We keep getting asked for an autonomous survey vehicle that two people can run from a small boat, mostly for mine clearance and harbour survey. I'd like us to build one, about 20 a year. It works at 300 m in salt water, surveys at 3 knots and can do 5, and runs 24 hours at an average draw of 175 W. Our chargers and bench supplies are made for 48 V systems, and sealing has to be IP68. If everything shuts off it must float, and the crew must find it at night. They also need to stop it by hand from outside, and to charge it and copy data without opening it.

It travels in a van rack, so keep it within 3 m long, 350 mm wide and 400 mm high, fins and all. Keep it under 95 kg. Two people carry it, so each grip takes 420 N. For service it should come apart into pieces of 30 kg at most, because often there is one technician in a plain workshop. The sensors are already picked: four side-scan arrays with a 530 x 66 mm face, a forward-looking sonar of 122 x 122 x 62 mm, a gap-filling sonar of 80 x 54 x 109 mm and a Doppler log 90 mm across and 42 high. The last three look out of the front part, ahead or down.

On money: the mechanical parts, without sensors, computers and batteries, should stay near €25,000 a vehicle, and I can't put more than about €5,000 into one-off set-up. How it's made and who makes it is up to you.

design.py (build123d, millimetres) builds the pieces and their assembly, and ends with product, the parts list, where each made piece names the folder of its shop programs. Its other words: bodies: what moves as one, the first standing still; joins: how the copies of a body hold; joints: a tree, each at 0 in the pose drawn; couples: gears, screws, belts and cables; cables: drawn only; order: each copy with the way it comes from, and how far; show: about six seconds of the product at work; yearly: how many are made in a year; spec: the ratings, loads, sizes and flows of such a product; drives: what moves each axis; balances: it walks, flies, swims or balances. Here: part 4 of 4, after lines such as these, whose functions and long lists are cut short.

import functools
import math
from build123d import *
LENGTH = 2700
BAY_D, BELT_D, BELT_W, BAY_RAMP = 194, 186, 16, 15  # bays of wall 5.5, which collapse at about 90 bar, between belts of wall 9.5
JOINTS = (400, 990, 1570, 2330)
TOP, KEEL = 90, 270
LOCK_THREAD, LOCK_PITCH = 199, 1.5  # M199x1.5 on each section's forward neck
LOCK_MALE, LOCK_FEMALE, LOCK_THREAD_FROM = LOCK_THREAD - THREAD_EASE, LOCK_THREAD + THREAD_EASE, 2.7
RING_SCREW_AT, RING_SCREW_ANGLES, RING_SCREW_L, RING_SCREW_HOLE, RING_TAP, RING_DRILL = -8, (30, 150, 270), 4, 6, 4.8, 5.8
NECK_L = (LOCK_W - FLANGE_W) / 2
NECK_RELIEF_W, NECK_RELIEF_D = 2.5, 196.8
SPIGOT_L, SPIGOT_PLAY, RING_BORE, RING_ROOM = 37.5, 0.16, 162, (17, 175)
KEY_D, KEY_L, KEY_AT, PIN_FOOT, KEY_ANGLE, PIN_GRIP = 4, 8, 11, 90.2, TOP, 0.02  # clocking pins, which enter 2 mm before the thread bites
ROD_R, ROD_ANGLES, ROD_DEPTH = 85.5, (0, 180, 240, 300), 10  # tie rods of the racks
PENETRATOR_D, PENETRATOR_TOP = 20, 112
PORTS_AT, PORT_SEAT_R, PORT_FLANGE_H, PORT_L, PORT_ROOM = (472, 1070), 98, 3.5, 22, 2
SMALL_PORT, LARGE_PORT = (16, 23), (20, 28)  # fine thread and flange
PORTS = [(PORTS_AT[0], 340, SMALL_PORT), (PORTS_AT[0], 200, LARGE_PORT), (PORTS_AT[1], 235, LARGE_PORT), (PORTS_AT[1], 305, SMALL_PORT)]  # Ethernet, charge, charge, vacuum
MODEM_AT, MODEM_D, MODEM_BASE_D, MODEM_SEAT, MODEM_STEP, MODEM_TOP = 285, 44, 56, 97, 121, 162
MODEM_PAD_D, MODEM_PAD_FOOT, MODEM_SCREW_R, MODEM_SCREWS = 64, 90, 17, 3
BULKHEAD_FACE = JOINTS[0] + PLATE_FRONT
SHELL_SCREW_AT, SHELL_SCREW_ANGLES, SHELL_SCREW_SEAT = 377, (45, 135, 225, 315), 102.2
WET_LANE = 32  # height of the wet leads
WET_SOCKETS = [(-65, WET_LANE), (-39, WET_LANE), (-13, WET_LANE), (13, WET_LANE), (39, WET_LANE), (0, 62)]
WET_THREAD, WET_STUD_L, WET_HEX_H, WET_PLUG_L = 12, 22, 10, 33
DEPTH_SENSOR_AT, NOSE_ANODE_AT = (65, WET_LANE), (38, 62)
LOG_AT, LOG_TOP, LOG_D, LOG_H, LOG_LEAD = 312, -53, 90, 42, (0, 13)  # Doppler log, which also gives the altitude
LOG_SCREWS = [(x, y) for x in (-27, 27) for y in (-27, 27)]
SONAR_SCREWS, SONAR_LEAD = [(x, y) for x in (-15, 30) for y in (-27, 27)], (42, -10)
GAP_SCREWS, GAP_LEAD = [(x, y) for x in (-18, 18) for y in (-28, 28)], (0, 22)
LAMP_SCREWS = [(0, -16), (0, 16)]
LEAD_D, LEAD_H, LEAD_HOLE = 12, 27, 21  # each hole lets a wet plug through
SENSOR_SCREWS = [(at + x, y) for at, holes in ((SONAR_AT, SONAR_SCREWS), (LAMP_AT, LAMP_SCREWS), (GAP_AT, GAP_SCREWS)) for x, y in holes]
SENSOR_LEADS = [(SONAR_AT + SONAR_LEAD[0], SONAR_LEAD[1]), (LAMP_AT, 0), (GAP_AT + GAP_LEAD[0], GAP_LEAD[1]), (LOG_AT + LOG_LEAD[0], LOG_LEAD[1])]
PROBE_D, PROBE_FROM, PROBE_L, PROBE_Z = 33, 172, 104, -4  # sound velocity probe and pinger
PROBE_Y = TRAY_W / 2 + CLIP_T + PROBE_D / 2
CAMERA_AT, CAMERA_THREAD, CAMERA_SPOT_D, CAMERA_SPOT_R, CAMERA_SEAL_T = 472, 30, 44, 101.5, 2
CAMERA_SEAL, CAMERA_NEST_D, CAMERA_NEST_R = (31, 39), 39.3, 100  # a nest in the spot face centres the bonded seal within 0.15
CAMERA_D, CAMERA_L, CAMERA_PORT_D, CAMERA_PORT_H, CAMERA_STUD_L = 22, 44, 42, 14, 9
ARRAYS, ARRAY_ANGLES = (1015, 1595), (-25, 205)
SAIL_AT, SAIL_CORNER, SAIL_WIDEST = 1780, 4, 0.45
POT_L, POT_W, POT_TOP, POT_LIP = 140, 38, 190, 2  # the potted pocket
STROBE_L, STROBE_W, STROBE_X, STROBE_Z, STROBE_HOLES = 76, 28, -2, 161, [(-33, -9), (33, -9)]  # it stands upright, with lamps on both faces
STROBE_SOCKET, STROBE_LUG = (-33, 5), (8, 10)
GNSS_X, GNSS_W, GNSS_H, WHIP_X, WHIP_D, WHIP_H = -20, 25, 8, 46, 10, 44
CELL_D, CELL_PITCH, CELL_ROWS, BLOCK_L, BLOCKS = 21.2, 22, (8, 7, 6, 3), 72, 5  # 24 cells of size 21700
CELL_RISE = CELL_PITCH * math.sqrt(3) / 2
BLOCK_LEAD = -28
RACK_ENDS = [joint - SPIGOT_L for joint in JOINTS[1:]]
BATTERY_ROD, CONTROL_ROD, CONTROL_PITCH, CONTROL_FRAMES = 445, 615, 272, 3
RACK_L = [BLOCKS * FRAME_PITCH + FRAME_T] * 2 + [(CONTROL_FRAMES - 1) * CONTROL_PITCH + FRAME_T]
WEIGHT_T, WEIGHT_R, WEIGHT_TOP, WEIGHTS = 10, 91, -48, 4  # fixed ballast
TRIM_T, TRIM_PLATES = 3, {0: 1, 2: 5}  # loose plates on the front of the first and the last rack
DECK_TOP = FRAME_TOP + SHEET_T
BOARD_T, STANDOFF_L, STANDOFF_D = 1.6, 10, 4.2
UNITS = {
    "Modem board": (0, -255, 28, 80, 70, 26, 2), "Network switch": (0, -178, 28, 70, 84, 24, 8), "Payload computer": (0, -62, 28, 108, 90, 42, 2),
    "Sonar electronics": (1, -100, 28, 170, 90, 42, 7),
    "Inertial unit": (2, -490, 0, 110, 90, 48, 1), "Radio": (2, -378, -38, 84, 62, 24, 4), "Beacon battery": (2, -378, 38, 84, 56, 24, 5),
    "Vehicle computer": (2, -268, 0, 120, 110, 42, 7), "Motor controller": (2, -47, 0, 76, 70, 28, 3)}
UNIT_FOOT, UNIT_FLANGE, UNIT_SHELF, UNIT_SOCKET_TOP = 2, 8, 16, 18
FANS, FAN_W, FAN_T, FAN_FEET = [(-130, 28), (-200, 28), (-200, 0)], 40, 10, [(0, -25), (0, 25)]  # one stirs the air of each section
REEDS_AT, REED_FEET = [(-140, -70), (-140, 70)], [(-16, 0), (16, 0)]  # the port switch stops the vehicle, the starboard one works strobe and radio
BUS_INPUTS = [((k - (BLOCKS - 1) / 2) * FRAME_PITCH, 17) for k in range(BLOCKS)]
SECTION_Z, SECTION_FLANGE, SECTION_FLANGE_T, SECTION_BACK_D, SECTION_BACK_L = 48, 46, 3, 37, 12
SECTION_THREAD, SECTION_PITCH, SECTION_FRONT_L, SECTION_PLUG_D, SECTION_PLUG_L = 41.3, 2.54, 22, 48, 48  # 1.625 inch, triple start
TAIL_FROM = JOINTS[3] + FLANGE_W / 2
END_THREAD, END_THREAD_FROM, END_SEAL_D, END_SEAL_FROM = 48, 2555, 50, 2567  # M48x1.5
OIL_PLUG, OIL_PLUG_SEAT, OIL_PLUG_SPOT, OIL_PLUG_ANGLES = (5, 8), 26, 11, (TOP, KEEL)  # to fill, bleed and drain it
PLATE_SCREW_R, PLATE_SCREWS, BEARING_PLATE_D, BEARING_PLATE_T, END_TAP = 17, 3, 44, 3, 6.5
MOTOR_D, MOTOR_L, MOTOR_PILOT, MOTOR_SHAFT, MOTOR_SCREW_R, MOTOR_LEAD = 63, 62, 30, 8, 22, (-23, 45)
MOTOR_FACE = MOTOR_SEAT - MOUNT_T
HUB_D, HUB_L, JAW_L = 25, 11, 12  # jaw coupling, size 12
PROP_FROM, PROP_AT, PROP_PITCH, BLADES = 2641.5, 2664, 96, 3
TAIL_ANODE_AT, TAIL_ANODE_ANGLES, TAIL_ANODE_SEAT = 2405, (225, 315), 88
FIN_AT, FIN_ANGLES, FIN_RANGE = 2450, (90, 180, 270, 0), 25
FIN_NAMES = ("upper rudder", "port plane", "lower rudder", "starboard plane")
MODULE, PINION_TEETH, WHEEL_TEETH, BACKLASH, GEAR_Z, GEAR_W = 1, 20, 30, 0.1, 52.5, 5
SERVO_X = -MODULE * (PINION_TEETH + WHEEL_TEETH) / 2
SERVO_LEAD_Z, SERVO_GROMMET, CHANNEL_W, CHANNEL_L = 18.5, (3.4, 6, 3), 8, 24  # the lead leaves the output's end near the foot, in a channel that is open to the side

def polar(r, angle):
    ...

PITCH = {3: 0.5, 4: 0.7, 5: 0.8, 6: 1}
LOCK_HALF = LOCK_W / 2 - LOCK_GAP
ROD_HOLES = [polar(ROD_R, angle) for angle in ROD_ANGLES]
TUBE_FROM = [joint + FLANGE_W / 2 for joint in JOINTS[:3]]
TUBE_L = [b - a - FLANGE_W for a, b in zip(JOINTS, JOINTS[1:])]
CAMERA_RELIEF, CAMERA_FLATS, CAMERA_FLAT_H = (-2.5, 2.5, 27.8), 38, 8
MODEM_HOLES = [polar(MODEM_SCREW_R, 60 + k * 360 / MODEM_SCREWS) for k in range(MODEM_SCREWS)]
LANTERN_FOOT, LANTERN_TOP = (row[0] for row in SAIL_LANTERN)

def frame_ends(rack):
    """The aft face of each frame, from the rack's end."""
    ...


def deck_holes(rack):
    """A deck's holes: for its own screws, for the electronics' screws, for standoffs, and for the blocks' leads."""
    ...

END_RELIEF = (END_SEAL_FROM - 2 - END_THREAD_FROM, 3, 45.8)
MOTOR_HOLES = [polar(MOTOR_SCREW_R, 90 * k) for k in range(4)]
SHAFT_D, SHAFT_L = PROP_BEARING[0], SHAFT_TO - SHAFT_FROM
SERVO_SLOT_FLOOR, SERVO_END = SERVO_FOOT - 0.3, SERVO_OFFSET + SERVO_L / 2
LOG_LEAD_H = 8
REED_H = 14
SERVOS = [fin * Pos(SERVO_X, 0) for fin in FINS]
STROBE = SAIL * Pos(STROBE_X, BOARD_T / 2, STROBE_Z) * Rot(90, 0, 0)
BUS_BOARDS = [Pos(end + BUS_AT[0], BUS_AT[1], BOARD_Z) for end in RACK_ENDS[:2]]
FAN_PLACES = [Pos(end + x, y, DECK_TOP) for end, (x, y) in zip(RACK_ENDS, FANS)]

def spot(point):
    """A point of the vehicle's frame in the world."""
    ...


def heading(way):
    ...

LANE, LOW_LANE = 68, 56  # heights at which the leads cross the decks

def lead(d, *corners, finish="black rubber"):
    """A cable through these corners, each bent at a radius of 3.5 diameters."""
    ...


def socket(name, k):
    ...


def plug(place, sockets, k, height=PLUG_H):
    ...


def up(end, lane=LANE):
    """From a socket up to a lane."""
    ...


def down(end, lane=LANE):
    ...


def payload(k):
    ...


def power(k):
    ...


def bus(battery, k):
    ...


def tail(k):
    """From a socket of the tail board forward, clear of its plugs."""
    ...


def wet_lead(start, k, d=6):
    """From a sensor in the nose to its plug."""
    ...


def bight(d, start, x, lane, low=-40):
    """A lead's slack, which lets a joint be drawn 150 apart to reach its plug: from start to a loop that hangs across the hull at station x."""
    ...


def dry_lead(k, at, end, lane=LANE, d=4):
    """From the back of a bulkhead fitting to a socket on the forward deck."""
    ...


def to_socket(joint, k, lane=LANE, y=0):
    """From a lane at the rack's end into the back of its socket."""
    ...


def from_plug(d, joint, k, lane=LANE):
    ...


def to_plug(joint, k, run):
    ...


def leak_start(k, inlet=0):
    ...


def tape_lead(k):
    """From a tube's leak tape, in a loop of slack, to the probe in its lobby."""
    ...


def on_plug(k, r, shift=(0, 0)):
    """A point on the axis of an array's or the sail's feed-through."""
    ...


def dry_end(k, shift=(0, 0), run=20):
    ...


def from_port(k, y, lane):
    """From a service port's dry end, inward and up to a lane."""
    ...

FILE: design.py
def servo_lead(k):
    """From a servo's grommet along its channel, and forward beside its case to the tail board."""
    corners = [tuple((SERVOS[k] * Pos(SERVO_END + x, y, z)).position) for x, y, z in ((0, 0, SERVO_LEAD_Z), (8, 0, SERVO_LEAD_Z), (8, CHANNEL_L, SERVO_LEAD_Z), (8, CHANNEL_L, 44))]
    return lead(2.2, *corners, (tail(k)[1][0], *corners[-1][1:]), *tail(k)[::-1], finish=RED)


def sail_leads(d, start, shift, end):
    """From the potted pocket down to the penetrator, shifted so far from its axis, and on from its dry end."""
    head, dry = on_plug(4, PENETRATOR_TOP, shift), dry_end(4, shift, 14)
    return lead(d, start, (*head[:2], start[2]), head), lead(d, *dry, *down(end, dry[1][2]))


def block_lead(end):
    """From a cell block through its grommet, and in a loop to its socket on the bus board."""
    corners = (0, CELL_D / 2 + 4 - CELL_RISE), (0, 17), (26, 33), (26, LOW_LANE)
    return lead(3.4, *[(end[0] + x, BLOCK_LEAD, z) for x, z in corners], *down(end, LOW_LANE), finish=RED)


def fan_lead(k, end):
    return lead(2, *up(tuple((FAN_PLACES[k] * Pos(0, -15, FAN_W + UNIT_FOOT)).position), 64), *down(end, 64), finish=RED)


RED, BLUE, GREY = "red rubber", "blue plastic", "grey plastic"
LEAD_BOSS_ENDS = [(x + LEAD_D / 2, y, WET_LANE) for x, y in SENSOR_LEADS]
REED_POLES = [(RACK_ENDS[2] + x, y, DECK_TOP + REED_H) for x, y in REEDS_AT]
MOTOR_BOX = (MOTOR_FACE - MOTOR_L + 6, *MOTOR_LEAD)
WET_CABLES = [
    wet_lead((PROBE_FROM + PROBE_L, -PROBE_Y, PROBE_Z), 0, 5), wet_lead(LEAD_BOSS_ENDS[0], 1), wet_lead(LEAD_BOSS_ENDS[1], 2, 5),
    wet_lead(LEAD_BOSS_ENDS[2], 4), lead(5, *up((*SENSOR_LEADS[3], LOG_TOP + LOG_LEAD_H), WET_LANE), (BULKHEAD_FACE - WET_HEX_H - WET_PLUG_L, *WET_SOCKETS[3])),
    lead(4, *[(MODEM_AT + x, y, z) for x, y, z in ((LEAD_D / 2, 0, 68), (42, 0, 68), (42, 29, 66), (13, 29, 64), (13, *WET_SOCKETS[5]))], (BULKHEAD_FACE - WET_HEX_H - WET_PLUG_L, *WET_SOCKETS[5])),
    *[lead(5, *dry_end(k), (dry_end(k)[0][0], y, LANE - 4), *down(socket("Sonar electronics", inlet), LANE - 4)) for k, y, inlet in ((0, 34, 4), (1, -34, 1))],
    *[lead(5, *dry_end(k), (RACK_ENDS[2] - RACK_L[2] - 22, y, -20), *to_plug(1, entry, 58)) for k, y, entry in ((2, 50, 5), (3, -50, 6))],
    *[lead(5, *up(socket("Sonar electronics", inlet), LANE - 2), *to_socket(1, entry, LANE - 2, y)) for inlet, entry, y in ((5, 5, 30), (0, 6, -30))],
    *sail_leads(3.5, tuple((STROBE * Pos(-STROBE_L / 2, STROBE_SOCKET[1], BOARD_T + 2.5)).position), (-0.6, 0), socket("Beacon battery", 0)),
    *sail_leads(1.1, (SAIL_AT + GNSS_X - GNSS_W / 2, -0.7, POT_TOP - GNSS_H / 2), (1.8, 0.7), socket("Radio", 0)),
    *sail_leads(1.1, (SAIL_AT + WHIP_X - WHIP_D / 2, 0.7, LANTERN_TOP), (1.8, -0.7), socket("Radio", 1))]
DATA_CABLES = [
    *[dry_lead(k, at, payload(k), LOW_LANE) for k, at in ((0, WET_SOCKETS[0]), (1, WET_SOCKETS[2]), (3, DEPTH_SENSOR_AT))], dry_lead(2, WET_SOCKETS[3], socket("Network switch", 7)),
    dry_lead(4, WET_SOCKETS[1], socket("Network switch", 0), d=5), dry_lead(5, WET_SOCKETS[4], socket("Network switch", 6), d=5), dry_lead(6, WET_SOCKETS[5], socket("Modem board", 1)),
    lead(4, (CAMERA_AT, 0, CAMERA_L - CAMERA_NEST_R - CAMERA_SEAL_T), (CAMERA_AT, 0, LANE), *down(socket("Network switch", 1)), finish=BLUE),
    lead(4, *up(socket("Network switch", 5)), *down(socket("Payload computer", 1)), finish=BLUE),
    lead(5, *up(socket("Network switch", 3)), *to_socket(0, 1), finish=BLUE), lead(5, *from_plug(5, 0, 1), *to_socket(1, 1), finish=BLUE),
    lead(5, *from_plug(5, 1, 1), *down(socket("Vehicle computer", 4)), finish=BLUE),
    lead(5, *from_port(0, 30, LANE), *down(socket("Network switch", 2)), finish=BLUE),
    lead(5, *up(socket("Sonar electronics", 2)), *to_socket(1, 7, y=8), finish=BLUE), lead(5, *from_plug(5, 1, 7), *down(socket("Vehicle computer", 3)), finish=BLUE),
    *[lead(4, *up(bus(k, 4), LOW_LANE), *to_socket(k, 2, LOW_LANE, -18), finish=GREY) for k in range(2)],
    lead(4, *from_plug(4, 0, 2, LOW_LANE + 6), *down(bus(1, 3), LOW_LANE + 6), finish=GREY), lead(4, *from_plug(4, 1, 2), *down(power(9)), finish=GREY),
    lead(4, *up(payload(4), LOW_LANE), *down(socket("Modem board", 0), LOW_LANE), finish=GREY),
    lead(4, *up(socket("Inertial unit", 0)), *down(socket("Vehicle computer", 5)), finish=GREY),
    lead(4, *up(socket("Radio", 2), LOW_LANE), *down(socket("Vehicle computer", 0), LOW_LANE), finish=GREY),
    lead(4, *bight(4, tail(5)[0], JOINTS[3] - 8, LANE), *down(socket("Vehicle computer", 1)), finish=GREY),
    lead(3, *bight(3, tail(7)[0], JOINTS[3] + 6, LOW_LANE, -62), *down(socket("Motor controller", 2), LOW_LANE), finish=GREY),
    lead(2.5, leak_start(0)[0], *bight(2.5, (*leak_start(0)[0][:2], 20), CAMERA_AT - 12, LOW_LANE), *down(payload(5), LOW_LANE), finish=GREY),
    lead(2.5, *up(leak_start(1)[0], 0), (JOINTS[1] - 20, 0, 0), (JOINTS[1] - 20, 40, LANE), *down(payload(9)), finish=GREY),
    lead(2.5, *up(leak_start(2)[0], 0), *bight(2.5, (leak_start(2)[1] + 10, 30, 10), leak_start(2)[1] + 60, LANE + 6), *down(power(7), LANE + 6), finish=GREY),
    lead(2.5, *up(leak_start(3)[0], -56), (tail(6)[1][0], 0, -56), *tail(6)[::-1], finish=GREY),
    *map(tape_lead, range(3)),
    lead(2.5, *up(REED_POLES[0], 44), *down(power(5), 44), finish=GREY),
    lead(2.5, *up(REED_POLES[1], 44), *down(socket("Beacon battery", 4), 44), finish=GREY)]
POWER_CABLES = [
    *[block_lead(plug(place, BUS_INPUTS, k)) for place in BUS_BOARDS for k in range(BLOCKS)],
    *[lead(7, *up(bus(k, 1), LOW_LANE), *to_socket(k, 0, LOW_LANE, -30), finish=RED) for k in range(2)],
    lead(7, *from_plug(7, 0, 0, LOW_LANE), *down(bus(1, 0), LOW_LANE), finish=RED), lead(7, *from_plug(7, 1, 0), *down(power(0)), finish=RED),
    *[lead(6, *from_port(k + 1, -44, LOW_LANE - 4), *down(bus(k, 2), LOW_LANE - 4), finish=RED) for k in range(2)],
    lead(3, *up(bus(1, 5), 48), *to_socket(1, 8, 48, -24), finish=RED), lead(3, *from_plug(3, 1, 8), *down(socket("Beacon battery", 3)), finish=RED),
    lead(7, *bight(7, MOTOR_BOX, JOINTS[3] - 18, 62), *down(socket("Motor controller", 0), 62)),
    lead(5.5, *up(power(1), LOW_LANE), *down(socket("Motor controller", 1), LOW_LANE), finish=RED),
    lead(4, *bight(4, tail(4)[0], JOINTS[3], LOW_LANE), *down(power(2), LOW_LANE), finish=RED),
    lead(5, *from_plug(5, 1, 3), *down(power(3)), finish=RED), lead(5, *from_plug(5, 0, 3), *to_socket(1, 3, y=16), finish=RED), lead(5, *up(payload(7)), *to_socket(0, 3, y=16), finish=RED),
    lead(4, *up(power(4)), *down(socket("Vehicle computer", 6)), finish=RED),
    lead(4, *from_plug(4, 1, 4), (RACK_ENDS[2] - 400, 30, LANE), *down(power(6)), finish=RED), lead(4, *up(socket("Sonar electronics", 3)), *to_socket(1, 4, y=23), finish=RED),
    lead(3, *up(power(8), 60), *down(socket("Beacon battery", 2), 60), finish=RED),
    lead(4, *up(payload(6)), *down(socket("Payload computer", 0)), finish=RED),
    lead(3, *up(payload(8), LOW_LANE), *down(socket("Network switch", 4), LOW_LANE), finish=RED),
    lead(3, *up(socket("Beacon battery", 1), 48), *down(socket("Radio", 3), 48), finish=RED),
    fan_lead(0, payload(2)), fan_lead(1, socket("Sonar electronics", 6)), fan_lead(2, socket("Vehicle computer", 2)),
    *map(servo_lead, range(len(FIN_ANGLES)))]


# ---------------------------------------------------------------- order of assembly
AFT, AHEAD, ABOVE, BELOW = (1, 0, 0), (-1, 0, 0), (0, 0, 1), (0, 0, -1)


def named(name, first, count=1):
    return [f"{name}-{k}" for k in range(first, first + count)]


def outward(angle, sign=1):
    return 0, *polar(sign, angle)


def put(names, way=None, travel=30):
    step = {"put": [names] if isinstance(names, str) else names}
    return {**step, "from": heading(way), "travel": travel} if way else step


def group(name, *steps):
    return {"group": name, "steps": list(steps)}


def bearing(name, k):
    return [f"{name} bearing outer-{k}", f"{name} bearing inner-{k}"]


def cartridge_steps(k, angle):
    out, inward = outward(angle), outward(angle, -1)
    return [
        group(f"gland {k}", put(f"Fin gland-{k}"), put(f"Gland O-ring-{k}", out, 8), put(f"Spigot O-ring-{k}", inward, 8)),
        group(f"cartridge {k}", put(f"Fin cartridge-{k}"), put(f"Fin seal-{k}", out, 18), put(bearing("Fin", 2 * k - 1), out, 14), put(bearing("Fin", 2 * k), inward, 12),
              put(f"Fin shaft-{k}", out, 40), put(f"Shaft clip-{k}", AHEAD, 22), put(f"@gland {k}", out, 40), put(f"Cartridge O-ring-{k}", inward, 35))]


def servo_steps(k, angle):
    """A servo slides into its slot from the side on which its lead's channel is open."""
    out = outward(angle)
    return [put([f"Servo case-{k}", f"Servo output-{k}"], outward(angle - 90), 55), put(named("Servo screw", 4 * k - 3, 4), out, 14), put(f"Servo pinion-{k}", out, 8), put(f"Pinion screw-{k}", out, 10)]


def ring_steps(k):
    """A joint ring with its seals, pins and leak probe; k = 0 is the nose bulkhead."""
    sides = [(2 * k, AHEAD), (2 * k + 1, AFT)][not k:]
    seals = [put(f"{name}-{copy}", way, travel) for copy, way in sides for name, travel in (("Joint O-ring", 25), ("Inner O-ring", 15))]
    return [put(f"Joint ring-{k}" if k else "Nose bulkhead-1"), put([f"Key pin-{copy}" for copy, _ in sides], outward(KEY_ANGLE), 12), *seals,
            put(f"Leak probe-{k + 1}", AFT, 10), put(named("Probe screw", 2 * k + 1, 2), AFT, 15)]


def lock_steps(k):
    """A lock ring goes over the spigot onto its neck, and its wire is fed in."""
    return [put(f"Lock ring-{k + 1}", AFT, 70), {"put": [f"Lock wire-{k + 1}"], "in_place": "threaded"}]


SECTION_NAMES = ("Forward", "Battery", "Control")


def tube_steps(k):
    return [put(f"{SECTION_NAMES[k]} tube-1"), {"put": [f"{SECTION_NAMES[k]} leak tape-1"], "path": [heading((0, 0, 20)), heading((-TUBE_L[k], 0, 0))]}]


def fit_rack(k):
    """A rack slides into its tube from aft, and its ring is pressed home and screwed fast."""
    screws = [put(f"Ring screw-{n}", outward(angle), 15) for n, angle in enumerate(RING_SCREW_ANGLES, 1 + k * len(RING_SCREW_ANGLES))]
    return [put(f"@rack {k + 1}", AFT, RACK_L[k] + 110), *screws, *lock_steps(k + 1)]


def deck_copies(name, kind, rack):
    return named(name, 1 + sum(len(deck_holes(k)[kind]) for k in range(rack)), len(deck_holes(rack)[kind]))


DECKS = [f"{name} deck-1" for name in SECTION_NAMES]


def rack_steps(rack):
    frames = named("Rack frame", 1 + rack * (BLOCKS + 1), len(frame_ends(rack)))
    if rack == 2:
        steps = [put(named("Control rod", 1, 4), AHEAD, 20), put(frames[0], AHEAD, CONTROL_ROD)]
        threaded = [*named("Trim weight", 1, WEIGHTS), named("Rack spacer", 1, 2) + named("Trim spacer", 1, 2), frames[1], named("Rack spacer", 3, 4), frames[2]]
        steps += [put(names, AHEAD, CONTROL_ROD) for names in threaded]
        fitted = ["Power board-1", *named("Magnetic switch", 1, 2)]
    else:
        steps = [put(named("Battery rod", 4 * rack + 1, 4), AHEAD, 20), put(frames[0], AHEAD, BATTERY_ROD)]
        for k, frame in enumerate(frames[1:], rack * BLOCKS):
            steps += [put(names, AHEAD, BATTERY_ROD) for names in (f"Cell block-{k + 1}", named("Cell spacer", 4 * k + 1, 4), frame)]
        fitted = [f"Bus board-{rack + 1}"] + ["Payload board-1"] * (rack == 0)
    fitted += [f"Fan-{rack + 1}", *[f"{name}-1" for name, place in UNITS.items() if place[0] == rack]]
    steps += [put(f"Rack steady-{rack + 1}", AHEAD, 60), put(named("Rod washer", 4 * rack + 1, 4), AHEAD, 50), put(named("Rod nut", 4 * rack + 1, 4), AHEAD, 50)]
    if rack in TRIM_PLATES:
        first = 1 + TRIM_PLATES[0] * (rack > 0)
        steps += [*[put(name, AHEAD, 45) for name in named("Trim plate", first, TRIM_PLATES[rack])], put(named("Trim nut", rack + 1, 2), AHEAD, 25)]
    steps += [put(f"@deck {rack + 1}", ABOVE), put(deck_copies("Deck screw", 0, rack), ABOVE, 15),
              put(fitted, ABOVE), put(deck_copies("Unit screw", 1, rack), ABOVE, 10), put(deck_copies("Board screw", 2, rack), ABOVE, 10)]
    if rack < 2:
        steps += [put(f"Socket bridge-{rack + 1}", AFT), put(named("Bridge screw", 2 * rack + 1, 2), AFT, 15), put(f"Section socket-{rack + 1}", AFT),
                  put(named("Socket screw", 4 * rack + 1, 4), AFT, 25), put(f"Section plug-{rack + 1}", AFT)]
    grommets = [put(deck_copies("Grommet", 3, rack), ABOVE, 8)] * (rack < 2)
    pads = [put(named("Deck pad", 1, 2), ABOVE, 10)] * (rack == 2)
    return [group(f"deck {rack + 1}", put(DECKS[rack]), put(deck_copies("Standoff", 2, rack), BELOW, 15), *grommets, *pads), group(f"rack {rack + 1}", *ring_steps(rack + 1), *steps)]


def plug_seals(k, angle):
    return [put(f"Plug O-ring-{2 * k + n}", outward(angle, -1), 18) for n in (2, 1)]


def anode_steps(k):
    """The anode on a tube's keel."""
    return [put(name, BELOW, 20) for name in (f"Toothed washer-{k + 1}", f"Anode-{k + 4}", f"Hull washer-{k + 11}", f"Keel screw-{k + 1}")]


def array_steps(k):
    out = outward(ARRAY_ANGLES[k % 2])
    return [put(f"@array {k + 1}", out), put(named("Hull washer", 2 * k + 1, 2), out, 15), put(named("Array screw", 2 * k + 1, 2), out, 30)]


def saddle_group(k):
    handle = [put(f"Handle-{k}", ABOVE), put(named("Handle screw", 2 * k - 1, 2), BELOW, 20)]
    return group(f"saddle {k}", put(f"Saddle-{k}"), put(named("Strap", 2 * k - 1, 2), BELOW), *handle, put(named("Strap liner", 2 * k - 1, 2), BELOW, 110))


EACH_FIN = list(enumerate(FIN_ANGLES, 1))
TAIL_ORDER = [
    *[step for k, angle in EACH_FIN for step in cartridge_steps(k, angle)],
    group("shaft", put("Propeller shaft-1"), put(bearing("Shaft", 1), AHEAD), put(bearing("Shaft", 2), AFT, 105)),
    group("sleeve", put("Seal sleeve-1"), put("Sleeve O-ring-1", AFT, 15)),
    group("end cone", put("End cone-1"), put("@shaft", AHEAD, 135), put("Bearing plate-1", AHEAD), put(named("Plate screw", 1, PLATE_SCREWS), AHEAD, 12), put("Shaft seal-1", AFT, 90),
          put(["Seal cup-1", "Seal seat-1", "Seal head-1"], AFT, 80), put("@sleeve", AFT, 60), put("Seal plate-1", AFT, 50), put(named("Plate screw", 1 + PLATE_SCREWS, PLATE_SCREWS), AFT, 12), put("Drive pin-1", ABOVE, 25),
          put("Oil plug-2", BELOW, 15), put("Oil plug-1", ABOVE, 15), put("Shaft hub-1", AHEAD, 20), put("Hub screw-2", ABOVE, 12), put("End O-ring-2", AHEAD, 55), put("End O-ring-1", AHEAD, 50)),
    group("motor", put(["Motor stator-1", "Motor rotor-1"]), put("Motor mount-1", AFT), put(named("Motor screw", 1, 4), AFT, 15), put("Motor hub-1", AFT, 20), put("Hub screw-1", ABOVE, 12), put("Coupling spider-1", AFT, 15)),
    group("servo core", put("Servo core-1"), *[step for k, angle in EACH_FIN for step in servo_steps(k, angle)],
          put("Core pad-1", AHEAD, 10), put(named("Board spacer", 1, 4), AHEAD, 10), put("Tail board-1", AHEAD, 10), put(named("Spacer screw", 1, 4), AHEAD, 20)),
    group("tail", put("Tail cone-1"), put("@end cone", AFT, 60),
          *[step for k, angle in EACH_FIN for step in (put(f"@cartridge {k}", outward(angle), 60), put(named("Cartridge screw", 2 * k - 1, 2), outward(angle), 25))],
          *[step for k, angle in EACH_FIN for step in ({"put": [f"Fin wheel-{k}"], "path": [heading(outward(angle, -20)), heading((-140, 0, 0))]}, put(f"Wheel screw-{k}", AHEAD, 8))],
          put("@motor", AHEAD, 220), put(named("Mount screw", 1, 4), AHEAD, 190), put("@servo core", AHEAD, 120), put(named("Core screw", 1, 4), AHEAD, 60))]
NOSE_ORDER = [
    group("bulkhead", *ring_steps(0), *lock_steps(0), put(named("Wet socket", 1, 6) + ["Depth sensor-1", "Anode washer-1"], AHEAD, 50), put("Anode-1", AHEAD, 40), put("Anode screw-1", AHEAD, 40)),
    group("log", put("Log bracket-1"), put("Doppler log-1", BELOW, 15), put(named("Log screw", 1, 4), ABOVE, 15)),
    group("frame", put("Nose frame-1"), {"put": ["Frame foam-1"], "in_place": "poured"}),
    group("shell", put("Nose shell-1"), put("Sonar window-1", (-1, 0, -0.25), 170), put("Modem transducer-1", ABOVE, 55), put(named("Modem screw", 1, MODEM_SCREWS), BELOW, 20),
          {"put": ["Nose foam-1"], "in_place": "poured"}),
    group("camera", put("Camera port-1"), put("Camera-1", ABOVE, 15), put("@window", BELOW, 18), put("Window clip-1", BELOW, 8))]
ORDER = [
    *TAIL_ORDER, group("window", put("Camera window-1"), put("Window O-ring-1", BELOW, 10)), *NOSE_ORDER, *[step for rack in range(3) for step in rack_steps(rack)],
    group("cap", put("Sail cap-1"), put("Satellite antenna-1", BELOW, 25)),
    group("sail", put("Sail base-1"), put("Penetrator-1", BELOW, 20), put("Strobe board-1", (0, -1, 0), 20), put(named("Tapping screw", 1, 2), (0, -1, 0), 14), put("Wireless antenna-1", ABOVE),
          put("Sail lantern-1", ABOVE, 50), put("@cap", ABOVE), {"put": ["Potting-1"], "in_place": "poured"}, *plug_seals(4, TOP)),
    *[group(f"array {k + 1}", put(f"Sonar array-{k + 1}"), *plug_seals(k, ARRAY_ANGLES[k % 2])) for k in range(4)],
    group("forward section", *tube_steps(0), put("Port seal-1", BELOW, 10), put("@camera", BELOW, 60), put("Service socket-1", outward(PORTS[0][1])), put("Charge socket-1", outward(PORTS[1][1])),
          *anode_steps(0), *fit_rack(0)),
    group("battery section", *tube_steps(1), put("Charge socket-2", outward(PORTS[2][1])), put("Vacuum port-1", outward(PORTS[3][1])), *array_steps(0), *array_steps(1), *anode_steps(1), *fit_rack(1)),
    group("control section", *tube_steps(2), *array_steps(2), *array_steps(3), *anode_steps(2), put("@sail", ABOVE, 40), put(named("Hull washer", 9, 2), ABOVE, 30), put(named("Sail screw", 1, 2), ABOVE, 40),
          *fit_rack(2)),
    saddle_group(1), saddle_group(2), *[group(f"strap {k}", put(f"Strap-{k}"), put(f"Strap liner-{k}", ABOVE, 110)) for k in range(5, 9)],
    # The hull is closed from the tail forward, each section whole and on its cradle: its leads are plugged, its spigot and pin are entered,
    # and its lock ring is turned to draw it the last 8.3 mm; here it slides
    put("@tail"), put("@control section", AHEAD, 60), put("@battery section", AHEAD, 100), put("@forward section", AHEAD, 100), put("@bulkhead", AHEAD, 55), put(named("Lock screw", 1, 4), BELOW, 10),
    put("@log", AHEAD, 40), put(named("Bracket screw", 1, 2), AHEAD, 20), put("@frame", AHEAD, 120), put(named("Frame screw", 1, 4), AHEAD),
    put("Split grommet-1", ABOVE, 8), put(named("Wet plug", 1, 6), AHEAD, 20),
    put(named("Probe clip", 1, 2), (0, -1, 0)), put(named("Probe clip", 3, 2), (0, 1, 0)), put(["Velocity probe-1", "Pinger-1"], AHEAD, 110), put(named("Clip screw", 1, 2), (0, -1, 0), 12), put(named("Clip screw", 3, 2), (0, 1, 0), 12),
    put(named("Clip nut", 1, 2), (0, 1, 0), 12), put(named("Clip nut", 3, 2), (0, -1, 0), 12),
    put(["Forward sonar-1", "Lamp-1", "Gap sonar-1"], BELOW, 80), put(named("Sensor screw", 1, len(SENSOR_SCREWS)), ABOVE, 15),
    put("@shell", AHEAD, 380), *[put(f"Shell screw-{k}", outward(angle), 15) for k, angle in enumerate(SHELL_SCREW_ANGLES, 1)],
    put("@saddle 1", ABOVE, 110), put("@saddle 2", ABOVE, 110), put(named("Strap screw", 1, 8), ABOVE, 35), put(named("Strap shim", 1, 8), BELOW, 25),
    *[put(f"@strap {k}", BELOW, 110) for k in range(5, 9)], put(named("Strap nut", 1, 8), BELOW, 15),
    *[step for k, angle in enumerate(TAIL_ANODE_ANGLES, 2) for step in (put(f"Anode washer-{k}", outward(angle), 20), put(f"Anode-{k}", outward(angle), 20), put(f"Anode screw-{k}", outward(angle), 25))],
    *[step for k, angle in EACH_FIN for step in (put(f"Fin-{k}", outward(angle), 35), put(f"Fin screw-{k}", outward(angle + 90), 15))],
    put("Propeller-1", AFT, 45), put("Propeller washer-1", AFT, 20), put("Wedge washer-1", AFT, 20), put("Propeller screw-1", AFT, 35)]


# ---------------------------------------------------------------- product
ALU, SHEET_ALU, STAINLESS, ACETAL = "aluminium 6061-T6", "aluminium 5052-H32", "stainless steel 316", "acetal (POM)"
YELLOW, BLACK, ANODISED = "#f5d814 paint", "black paint", "black anodised"


def made(name, material, finish, *threads):
    return {name: {"folder": name.lower().replace(" ", "_"), "material": material, "finish": finish, **({"threads": list(threads)} if threads else {})}}


def bought(name, what, finish=None, material=None, grams=None, *threads):
    given = {"finish": finish, "material": material, "grams": grams, "threads": list(threads)}
    return {name: {"bought": what, **{key: value for key, value in given.items() if value}}}


def thread(male, d, pitch, z0, z1, at=(0, 0)):
    return {"male": male, "d": d, "pitch": pitch, "from": [*at, z0], "to": [*at, z1]}


NECK_THREAD = thread(True, LOCK_THREAD, LOCK_PITCH, 1, NECK_L - NECK_RELIEF_W)


def wall_threads(k, d, pitch, places, r):
    return [{"male": False, "d": d, "pitch": pitch, "from": [*polar(r, angle), x - TUBE_FROM[k]], "to": [*polar(BELT_D / 2, angle), x - TUBE_FROM[k]]} for x, angle in places]


def taps(holes, z1):
    return [thread(False, 4, PITCH[4], 0, z1, at) for at in holes]

# Screws without a lock nut are set with medium threadlocker, and with a barrier paste where stainless meets aluminium in the sea; neither is listed
MOTOR_NAME = "brushless DC motor 48 V 400 W, 1.5 N m, 2500 rpm, with Hall sensors"
SERVO_NAME = "geared brushless servo 24 V 1.1 A, 280:1, 2.1 N m rated, 3.2 N m peak, with output encoder"
SEAL_NAME = "balanced mechanical face seal EN 12756 KB 010, for a step from 10 to 14, 40 long, carbon on silicon carbide, 40 bar"
FOAM_NAME = "syntactic epoxy casting resin, 400 kg/m3, 300 m"
PAD_NAME = "soft insulating silicone, 3 W/mK, adhesive on one side"
PIECES = {
    **made("Forward tube", ALU, YELLOW, NECK_THREAD, *wall_threads(0, CAMERA_THREAD, 1.5, [(CAMERA_AT, KEEL)], CAMERA_NEST_R)),
    **made("Battery tube", ALU, YELLOW, NECK_THREAD),
    **made("Control tube", ALU, YELLOW, NECK_THREAD),
    **made("Nose bulkhead", ALU, ANODISED), **made("Joint ring", ALU, ANODISED, *[thread(False, 5, PITCH[5], -SPIGOT_L, ROD_DEPTH + 2 - SPIGOT_L, at) for at in ROD_HOLES]),
    **made("Lock ring", ALU, ANODISED, thread(False, LOCK_THREAD, LOCK_PITCH, LOCK_HALF, LOCK_THREAD_FROM)),
    **made("Nose shell", "PA12", YELLOW), **made("Sonar window", "PA12", BLACK), **made("Nose frame", SHEET_ALU, ANODISED),
    **made("Camera port", ALU, ANODISED, thread(True, CAMERA_THREAD, 1.5, -CAMERA_STUD_L, CAMERA_RELIEF[0])), **made("Camera window", "acrylic", "clear"), **made("Log bracket", SHEET_ALU, ANODISED),
    **made("Saddle", ALU, BLACK), **made("Handle", ALU, ANODISED), **made("Strap", ALU, BLACK), **made("Strap liner", "rubber EPDM", "black rubber"),
    **made("Sail base", "PA12", BLACK), **made("Sail lantern", "acrylic", "translucent white plastic"), **made("Sail cap", "PA12", BLACK),
    **made("Rack frame", ACETAL, "white plastic"), **made("Rack spacer", ALU, "aluminium"), **made("Trim spacer", ALU, "aluminium"), **made("Trim weight", STAINLESS, "stainless steel"),
    **made("Rack steady", ACETAL, "white plastic"), **made("Cell spacer", ALU, "aluminium"), **made("Trim plate", STAINLESS, "stainless steel"),
    **made("Socket bridge", SHEET_ALU, "aluminium"), **made("Forward deck", SHEET_ALU, "aluminium"), **made("Battery deck", SHEET_ALU, "aluminium"), **made("Control deck", SHEET_ALU, "aluminium"),
    **{name: piece for board_name in ("Bus board", "Payload board", "Power board", "Tail board", "Strobe board", "Leak probe") for name, piece in made(board_name, "FR4", "green plastic").items()},
    **made("Tail cone", ALU, YELLOW, NECK_THREAD, thread(False, END_THREAD, LOCK_PITCH, END_SEAL_FROM - TAIL_FROM, END_THREAD_FROM - 2 - TAIL_FROM)),
    **made("End cone", ALU, YELLOW, thread(True, END_THREAD, LOCK_PITCH, 0, END_RELIEF[0])), **made("Bearing plate", ALU, ANODISED), **made("Seal plate", ALU, YELLOW), **made("Motor mount", ALU, "aluminium"),
    **made("Propeller shaft", STAINLESS, "stainless steel"), **made("Propeller", "PA12", BLACK),
    **made("Fin", "PA12", BLACK), **made("Fin shaft", STAINLESS, "stainless steel"), **made("Fin cartridge", ALU, ANODISED), **made("Fin gland", ALU, YELLOW),
    **made("Fin wheel", "brass C360", "brass"), **made("Servo pinion", "steel C45", "blackened steel"), **made("Servo core", ALU, "aluminium"), **made("Seal sleeve", STAINLESS, "stainless steel"),

    **bought("Modem transducer", "acoustic modem transducer 26 kHz, 300 m", "black plastic", "PVC", 260, *taps(MODEM_HOLES, 11)),
    **bought("Forward sonar", "forward-looking multibeam sonar 24 V 20 W, 300 m", ANODISED, "aluminium", 980, *taps(SONAR_SCREWS, -9)),
    **bought("Gap sonar", "gap-filling sonar head 24 V 10 W, 300 m", "black plastic", "aluminium", 750, *taps(GAP_SCREWS, -9)),
    **bought("Lamp", "subsea LED lamp 24 V 15 W, 300 m", ANODISED, "aluminium", 220, *taps(LAMP_SCREWS, -9)),
    **bought("Velocity probe", "sound velocity and temperature probe 24 V 0.5 W", "titanium", "titanium", 220),
    **bought("Pinger", "locator pinger 37.5 kHz, self-contained", "orange paint", "aluminium", 190),
    **bought("Probe clip", "rubber-lined P-clip 33 mm, stainless", "stainless steel", STAINLESS, 16),
    **bought("Nose foam", FOAM_NAME, "#e8c88a plastic", "resin", 1250), **bought("Frame foam", FOAM_NAME, "#e8c88a plastic", "resin", 200),
    **bought("Depth sensor", "pressure sensor 40 bar M12x1 with O-ring and isolating plug, 24 V", "stainless steel", STAINLESS, 55, thread(True, WET_THREAD, 1, 0, -WET_STUD_L)),
    **bought("Wet socket", "keyed wet-mate bulkhead socket, 8 pins, M12x1 with O-ring", "stainless steel", STAINLESS, 45, thread(True, WET_THREAD, 1, 0, -WET_STUD_L), thread(True, 15, 1, WET_HEX_H + 11, WET_HEX_H)),
    **bought("Wet plug", "keyed wet-mate plug, 8 pins, with locking sleeve", "red plastic", ACETAL, 18, thread(False, 15, 1, 1, 12)),
    **bought("Penetrator", "potted feed-through, spigot 14 for two O-rings, with a keyed socket at its dry end", ANODISED, "aluminium", 14),
    **bought("Section socket", "keyed wall-mount socket D38999/20, insert 25-4, 8 contacts 13 A and 48 signal", "aluminium", "aluminium", 58, thread(True, SECTION_THREAD, SECTION_PITCH, SECTION_FRONT_L, SECTION_FLANGE_T)),
    **bought("Section plug", "keyed plug D38999/26, insert 25-4, with coupling nut and cable clamp", "aluminium", "aluminium", 88, thread(False, SECTION_THREAD, SECTION_PITCH, 7, SECTION_FRONT_L)),
    **bought("Vacuum port", "flush vacuum and relief valve M16x1 with O-ring and cap", ANODISED, "aluminium", 18, thread(True, SMALL_PORT[0], 1, 0, 1 - PORT_L)),
    **bought("Service socket", "flush subsea Ethernet socket M16x1, 8 pins, key X, with O-ring and blanking cap", ANODISED, "aluminium", 20, thread(True, SMALL_PORT[0], 1, 0, 1 - PORT_L)),
    **bought("Charge socket", "flush subsea power socket M20x1, 2 poles 20 A, key A, with O-ring and blanking cap", ANODISED, "aluminium", 30, thread(True, LARGE_PORT[0], 1, 0, 1 - PORT_L)),
    **bought("Lock wire", "flat retaining wire 3 x 1.6, stainless, coiled to 197", "stainless steel", STAINLESS, 23),
    **{name: piece for k, tube_name in enumerate(SECTION_NAMES)
       for name, piece in bought(f"{tube_name} leak tape", "self-adhesive water-sensing tape, 13 wide, two bare conductors on film, with lead and plug, cut to length", "white plastic", "PET", (5, 5, 7)[k]).items()},
    **bought("Oil plug", "sealing screw M5x8, button head with O-ring, stainless, 100 bar", "stainless steel", STAINLESS, 2, thread(True, OIL_PLUG[0], PITCH[5], 0, -OIL_PLUG[1])),
    **bought("Anode washer", "toothed washer DIN 6797 A M5, stainless", "stainless steel", STAINLESS, 0.2),
    **bought("Anode", "zinc anode, disc 30 x 10", "zinc", "zinc", 45),
    **bought("Camera", "HD network camera 24 V 2 W, M22x1 barrel", "black plastic", "aluminium", 35, thread(True, CAMERA_D, 1, 0, -12)),
    **bought("Window clip", "internal circlip DIN 472 30, stainless", "stainless steel", STAINLESS, 2),
    **bought("Port seal", "bonded seal M30, stainless and NBR", "stainless steel", STAINLESS, 6),
    **bought("Doppler log", "Doppler velocity log and altimeter, four beams, 24 V 4 W, 300 m", "black plastic", "aluminium", 520, *taps(LOG_SCREWS, -9)),
    **bought("Sonar array", "potted side-scan array 530 mm, 300 m, with a feed-through spigot for two O-rings", "black plastic", "PVC", 1100),
    **bought("Potting", "clear polyurethane potting compound", "clear", "TPU", 200),
    **bought("Satellite antenna", "GNSS and Iridium patch antenna 25 x 25", "#d8c8a8 plastic", "glass", 18), **bought("Wireless antenna", "wireless LAN stub antenna 2.4 GHz", "black plastic", "ABS", 6),
    **bought("Cell block", "lithium-ion block 12S2P 21700, 43.2 V 9.8 Ah 423 Wh, with protection board and thermistor", "#3a6fd0 plastic", "aluminium", 1820),
    **bought("Modem board", "acoustic modem electronics 24 V 8 W", "aluminium", "aluminium", 190), **bought("Network switch", "gigabit Ethernet switch, 7 ports, with power over Ethernet, 24 V 4 W", "dark grey paint", "aluminium", 160),
    **bought("Payload computer", "payload computer and sonar processor 24 V 20 W, with heat sink", ANODISED, "aluminium", 520),
    **bought("Sonar electronics", "side-scan sonar electronics 24 V 25 W, with heat sink", ANODISED, "aluminium", 950),
    **bought("Inertial unit", "fibre-optic inertial navigation unit 24 V 7 W", "#2050a0 paint", "aluminium", 780),
    **bought("Radio", "GNSS receiver with wireless LAN and Iridium modem 12 V 4 W", "aluminium", "aluminium", 150),
    **bought("Beacon battery", "lithium-ion pack 10.8 V 3.5 Ah, with protection, thermistor, a charger with two inputs of 18 to 60 V, and two outputs that an enable contact switches", "black plastic", "ABS", 190),
    **bought("Vehicle computer", "vehicle computer 24 V 12 W, with heat sink, hull pressure and temperature sensors", ANODISED, "aluminium", 680),
    **bought("Motor controller", "brushless motor controller 60 V 25 A, with heat sink", "#b02020 paint", "aluminium", 210),
    **bought("Fan", "fan 40 mm 24 V 1 W, with foot", "black plastic", "PBT-GF30", 22), **bought("Magnetic switch", "latching reed switch, one pole, 100 V 1 A", "white plastic", "ABS", 10),
    **bought("Motor stator", MOTOR_NAME, ANODISED, "aluminium", 720, *taps(MOTOR_HOLES, -8)), **bought("Motor rotor", MOTOR_NAME, "steel", "steel", 330),
    **bought("Motor hub", "jaw coupling hub 25 mm, bore 8", "aluminium", "aluminium", 17, {"male": False, "d": 4, "pitch": 0.7, "from": [0, HUB_D / 2, -HUB_L / 2], "to": [0, MOTOR_SHAFT / 2, -HUB_L / 2]}),
    **bought("Shaft hub", "jaw coupling hub 25 mm, bore 10", "aluminium", "aluminium", 16, {"male": False, "d": 4, "pitch": 0.7, "from": [0, HUB_D / 2, -HUB_L / 2], "to": [0, SHAFT_D / 2, -HUB_L / 2]}),
    **bought("Coupling spider", "jaw coupling spider 25 mm, 98 Shore A, 5 N m", "red plastic", "TPU", 4),
    **bought("Servo case", SERVO_NAME, "#d06a20 paint", "aluminium", 68), **bought("Servo output", SERVO_NAME, "steel", "steel", 4, thread(False, 3, 0.5, GEAR_Z + GEAR_W - 0.5, GEAR_Z + GEAR_W - 8)),
    **bought("Seal cup", SEAL_NAME, "black rubber", "rubber FKM", 1), **bought("Seal seat", SEAL_NAME, "dark grey plastic", "glass", 4), **bought("Seal head", SEAL_NAME, "stainless steel", STAINLESS, 40),
    **bought("Wedge washer", "wedge-lock washer pair M6, stainless", "stainless steel", STAINLESS, 1), **bought("Toothed washer", "toothed washer DIN 6797 A M4, stainless", "stainless steel", STAINLESS, 0.1),
    **bought("Board spacer", "spacer 6 x 3.2 x 6", "aluminium", "aluminium", 0.3),
    **bought("Core pad", f"thermal pad 36 x 36 x 7, {PAD_NAME}", "grey rubber", "silicone", 26), **bought("Deck pad", f"thermal pad 25 x 25 x 8, {PAD_NAME}", "grey rubber", "silicone", 14),
    **bought("Shaft seal", "high-pressure rotary lip seal 10x16x4 with PTFE back-up ring, 40 bar at 1.2 m/s", "black rubber", "rubber FKM", 1), **bought("Fin seal", "fabric-reinforced rotary lip seal 8x14x4, 40 bar", "black rubber", "rubber NBR", 1),
    **bought("Grommet", "rubber grommet, bore 13, for a hole of 16 in sheet 3", "black rubber", "rubber EPDM", 0.8),
    **bought("Split grommet", "split rubber grommet, bore 7, for a hole of 21 in sheet 3", "black rubber", "rubber EPDM", 2.4),
    **bought("Pinion screw", "flanged button screw ISO 7380-2 M3x6", "stainless steel", STAINLESS, 0.6, thread(True, 3, 0.5, 0, -6)),
    **{name: {"bought": size} for name, size in {
        "Joint O-ring": "ORING 177.4x3.53", "Inner O-ring": "ORING 177.4x3.53", "Plug O-ring": "ORING 11x1.5",
        "End O-ring": "ORING 46x2", "Window O-ring": "ORING 26x2", "Cartridge O-ring": "ORING 20x2", "Gland O-ring": "ORING 8x1.5", "Spigot O-ring": "ORING 16x1.5", "Sleeve O-ring": "ORING 10x1.5"}.items()},
    # The ball bearings bear the sea's thrust on their shafts and lie behind seals, dry or in oil: rings and balls are hardened to 58 HRC.
    **{name: {"bought": size, "finish": "stainless steel", "material": "stainless steel 440C"} for name, size in {
        "Shaft bearing outer": "BEARING 6000", "Shaft bearing inner": "BEARING 6000", "Fin bearing outer": "BEARING 688", "Fin bearing inner": "BEARING 688"}.items()},
    **{name: {"bought": size, "finish": "stainless steel", "material": STAINLESS} for name, size in {
        "Key pin": "ISO2338 4x8", "Ring screw": "ISO4762 M3x4", "Drive pin": "ISO2338 4x24", "Shaft clip": "DIN6799 6", "Standoff": "STANDOFF M3x10", "Battery rod": f"ROD M5x{BATTERY_ROD}", "Control rod": f"ROD M5x{CONTROL_ROD}",
        "Rod washer": "ISO7089 M5", "Propeller washer": "ISO7089 M6", "Hull washer": "ISO7089 M4", "Trim nut": "ISO7040 M5",
        "Strap shim": "ISO7089 M5", "Rod nut": "ISO7040 M5", "Strap nut": "ISO7040 M5", "Clip nut": "ISO10511 M4", "Hub screw": "ISO4026 M4x8", "Wheel screw": "ISO4026 M3x4", "Lock screw": "ISO4026 M3x4",
        "Anode screw": "ISO4762 M5x12", "Frame screw": "ISO4762 M5x12", "Modem screw": "ISO4762 M4x16", "Sensor screw": "ISO4762 M4x10", "Log screw": "ISO4762 M4x12", "Array screw": "ISO4762 M4x16",
        "Bracket screw": "ISO4762 M5x14", "Keel screw": "ISO4762 M4x10", "Servo screw": "ISO7380 M3x8", "Spacer screw": "ISO7380 M3x16",
        "Strap screw": "ISO4762 M5x30", "Sail screw": "ISO4762 M4x12", "Unit screw": "ISO4762 M3x5", "Propeller screw": "ISO4762 M6x16", "Mount screw": "ISO4762 M4x12", "Core screw": "ISO4762 M4x12",
        "Shell screw": "ISO10642 M5x12", "Handle screw": "ISO10642 M5x16", "Plate screw": "ISO10642 M3x8", "Motor screw": "ISO10642 M4x12", "Fin screw": "ISO10642 M3x10", "Cartridge screw": "ISO10642 M3x12",
        "Clip screw": "ISO7380 M4x12", "Deck screw": "ISO7380 M4x12", "Board screw": "ISO7380 M3x6", "Probe screw": "ISO7380 M5x10", "Bridge screw": "ISO7380 M5x12", "Socket screw": "ISO7380 M3x6", "Tapping screw": "TAPPING 2.9x9.5"}.items()}}

product = {
    "name": "Modular survey AUV, 300 m class",
    "yearly": 20,
    "pieces": PIECES,
    "bodies": {
        "hull": ["Forward tube-1"],
        "propeller": ["Propeller-1", "Propeller washer-1", "Wedge washer-1", "Propeller screw-1", "Drive pin-1", "Seal head-1", "Seal sleeve-1", "Sleeve O-ring-1", "Propeller shaft-1",
                      *named("Shaft bearing inner", 1, 2), "Shaft hub-1", "Motor hub-1", "Coupling spider-1", *named("Hub screw", 1, 2), "Motor rotor-1"],
        **{name: [f"{piece}-{k}" for piece in ("Fin", "Fin screw", "Fin shaft", "Shaft clip", "Fin wheel", "Wheel screw")] + named("Fin bearing inner", 2 * k - 1, 2) for k, name in enumerate(FIN_NAMES, 1)},
        **{f"{name} servo": [f"{piece}-{k}" for piece in ("Servo output", "Servo pinion", "Pinion screw")] for k, name in enumerate(FIN_NAMES, 1)}},
    "joins": [
        *[[f"Strap-{k}", f"Saddle-{(k + 1) // 2}", "weld"] for k in range(1, 5)],  # TIG
        *[[f"Strap liner-{k}", f"Strap-{k}", "glue"] for k in range(1, 9)],
        *[[f"Strap liner-{k}", ("Forward tube-1", "Control tube-1")[(k - 1) // 2 % 2], "clamp"] for k in range(1, 9)],
        ["Sonar window-1", "Nose shell-1", "glue"], ["Nose foam-1", "Nose shell-1", "glue"], ["Frame foam-1", "Nose frame-1", "glue"],
        ["Sail lantern-1", "Sail base-1", "glue"], ["Sail cap-1", "Sail lantern-1", "glue"], ["Potting-1", "Sail lantern-1", "glue"],
        ["Satellite antenna-1", "Sail cap-1", "glue"], ["Wireless antenna-1", "Sail base-1", "glue"], ["Penetrator-1", "Sail base-1", "glue"],
        *[[f"Probe clip-{k}", "Velocity probe-1" if k < 3 else "Pinger-1", "clamp"] for k in range(1, 5)],
        *[[f"Key pin-{k}", f"Joint ring-{k // 2}" if k > 1 else "Nose bulkhead-1", "press"] for k in range(1, 8)],
        *[[f"{name} leak tape-1", f"{name} tube-1", "glue"] for name in SECTION_NAMES],
        ["Core pad-1", "Servo core-1", "glue"], *[[pad, "Control deck-1", "glue"] for pad in named("Deck pad", 1, 2)],
        *[[f"{name} O-ring-{k}", f"Joint ring-{k // 2}" if k > 1 else "Nose bulkhead-1", "press"] for name in ("Joint", "Inner") for k in range(1, 8)],
        # The standoffs are self-clinching: the sheet flows into a groove under their head, which is not drawn
        *[[standoff, DECKS[rack], "press"] for rack in range(3) for standoff in deck_copies("Standoff", 2, rack)],
        *[[f"Shaft bearing inner-{k}", "Propeller shaft-1", "press"] for k in (1, 2)], ["Shaft seal-1", "End cone-1", "press"], ["Drive pin-1", "Propeller shaft-1", "press"],
        # The face seal's halves grip by their rubber; the oil between it and the lip seal is left undrawn
        ["Seal cup-1", "End cone-1", "press"], ["Seal head-1", "Seal sleeve-1", "press"],
        *[[f"Fin bearing outer-{k}", f"Fin cartridge-{(k + 1) // 2}", "press"] for k in range(1, 9)],
        *[[f"Fin seal-{k}", f"Fin cartridge-{k}", "press"] for k in range(1, 5)],
        # The window's circlip is closed with pliers and springs out into its groove
        ["Window clip-1", "Camera port-1", "snap"], *[[f"Shaft clip-{k}", f"Fin shaft-{k}", "snap"] for k in range(1, 5)]],
    "joints": [
        {"name": "propeller", "type": "hinge", "on": "hull", "moves": "propeller", "at": spot((PROP_AT, 0, 0)), "axis": heading(AFT)},
        *[{"name": name, "type": "hinge", "on": "hull", "moves": name, "at": spot((FIN_AT, 0, 0)), "axis": heading(outward(angle)), "range": [-FIN_RANGE, FIN_RANGE]} for name, angle in zip(FIN_NAMES, FIN_ANGLES)],
        *[{"name": f"{name} servo", "type": "hinge", "on": "hull", "moves": f"{name} servo", "at": spot((FIN_AT + SERVO_X, 0, 0)), "axis": heading(outward(angle))} for name, angle in zip(FIN_NAMES, FIN_ANGLES)]],
    "couples": [{"follows": f"{name} servo", "drive": name, "ratio": -WHEEL_TEETH / PINION_TEETH, "between": [f"Servo pinion-{k}", f"Fin wheel-{k}"]} for k, name in enumerate(FIN_NAMES, 1)],
    "drives": [
        {"joint": "propeller", "by": ["Motor stator-1", "Motor rotor-1"], "rated": 1.5, "peak": 3, "speed": 13200, "brake": False},
        *[{"joint": name, "by": [f"Servo case-{k}", f"Servo output-{k}"], "rated": 3, "peak": 4.5, "speed": 160, "brake": False} for k, name in enumerate(FIN_NAMES, 1)]],
    # Rails. 48 V (36 to 50.4 V, 25 A): two batteries. Each bus board gathers five blocks through a 5 A fuse each, and feeds the line through a 20 A fuse, a soft-start switch and an ideal diode.
    # Each bus board reports its battery's volts, amps and five thermistors on the CAN bus. The line takes three contacts a pole in each section's socket.
    # Charge and outside power: a socket in the port flank of each battery's tube, through a 7 A fuse and diodes on its bus board.
    # 24 V (two of 4 A): the power board's converters; one feeds the payload board, the other the vehicle computer, sonar electronics and beacon charger.
    # Drives' 48 V (20 A): behind the power board's own soft-start switch, for the motor controller and the tail board.
    # Servos' 24 V (5 A): the tail board's converter; four servos at their peak take 4.4 A. The board's logic has a converter of its own.
    # 10.8 V (2 A): the beacon battery, for strobe and radio. The starboard magnetic switch enables it, so it stays on if the vehicle is stopped or the 48 V line fails.
    # It charges from the 24 V rail while the vehicle runs, and from the aft battery's charge socket (0.5 A fuse and diode on the bus board) while it is off.
    # Motor and Hall sensors: motor controller (25 A), on the CAN bus. Each servo and its encoder: a socket of the tail board, which is on the same bus, with the vehicle computer.
    # Forward and gap sonars, Doppler log and camera: network switch, with power over its leads. Lamp, velocity probe, depth sensor and modem: fused sockets of the payload board.
    # The payload board's RS-485 line has a TVS array at each of its four sockets; the computer's plug has one row and the 24 V inlet's two, so they can't be swapped.
    # Arrays: sonar electronics. Inertial unit: vehicle computer. Antennas: radio. Fans: payload board, sonar electronics and vehicle computer.
    # Leak tapes: the probe in each tube's lobby. Leak probes: one line through payload and power boards to the tail board's controller, which raises the alarm and drives the vehicle up; a leak cuts nothing.
    # Stop: the port magnetic switch, worked through the hull, holds the key line low. Open, or with a section unplugged, it turns off the batteries beyond and the drives' switch.
    # Each cable carries all the cores of its run, and its small plugs are not drawn
    "cables": WET_CABLES + DATA_CABLES + POWER_CABLES,
    "order": ORDER,
    "show": [
        {"move": {"propeller": 720, "port plane": 20, "starboard plane": -20}, "seconds": 1.5},
        {"move": {"propeller": 1800, "port plane": -FIN_RANGE, "starboard plane": FIN_RANGE}, "seconds": 1.5},
        {"move": {"propeller": 2880, "port plane": 0, "starboard plane": 0, "upper rudder": FIN_RANGE, "lower rudder": -FIN_RANGE}, "seconds": 1.2},
        {"move": {"propeller": 3960, "upper rudder": -FIN_RANGE, "lower rudder": FIN_RANGE}, "seconds": 1.2},
        {"move": {"propeller": 4680, "upper rudder": 0, "lower rudder": 0}, "light": True, "seconds": 1}],
    # It displaces 83.1 kg of seawater about station 1339. With cables and paint it weighs 81.6 kg about the same station, 11 mm lower, so it lies level and floats awash.
    # A forward trim plate pitches it 6 degrees down, an aft one 3 degrees up; without its 0.7 kg of plates it floats in fresh water.
    "balances": True,
    "spec": {"size": [None, LENGTH, None], "grams": 82500, "volts": 48, "watts": 175, "run_hours": 24, "ip": 68,
             "loads": [*[{"on": handle, "newtons": 420, "way": [0, 0, 1]} for handle in named("Handle", 1, 2)], {"on": "Fin-1", "newtons": 40, "way": [1, 0, 0]}]},  # two bearers; a fin's lift at 5 knots
}
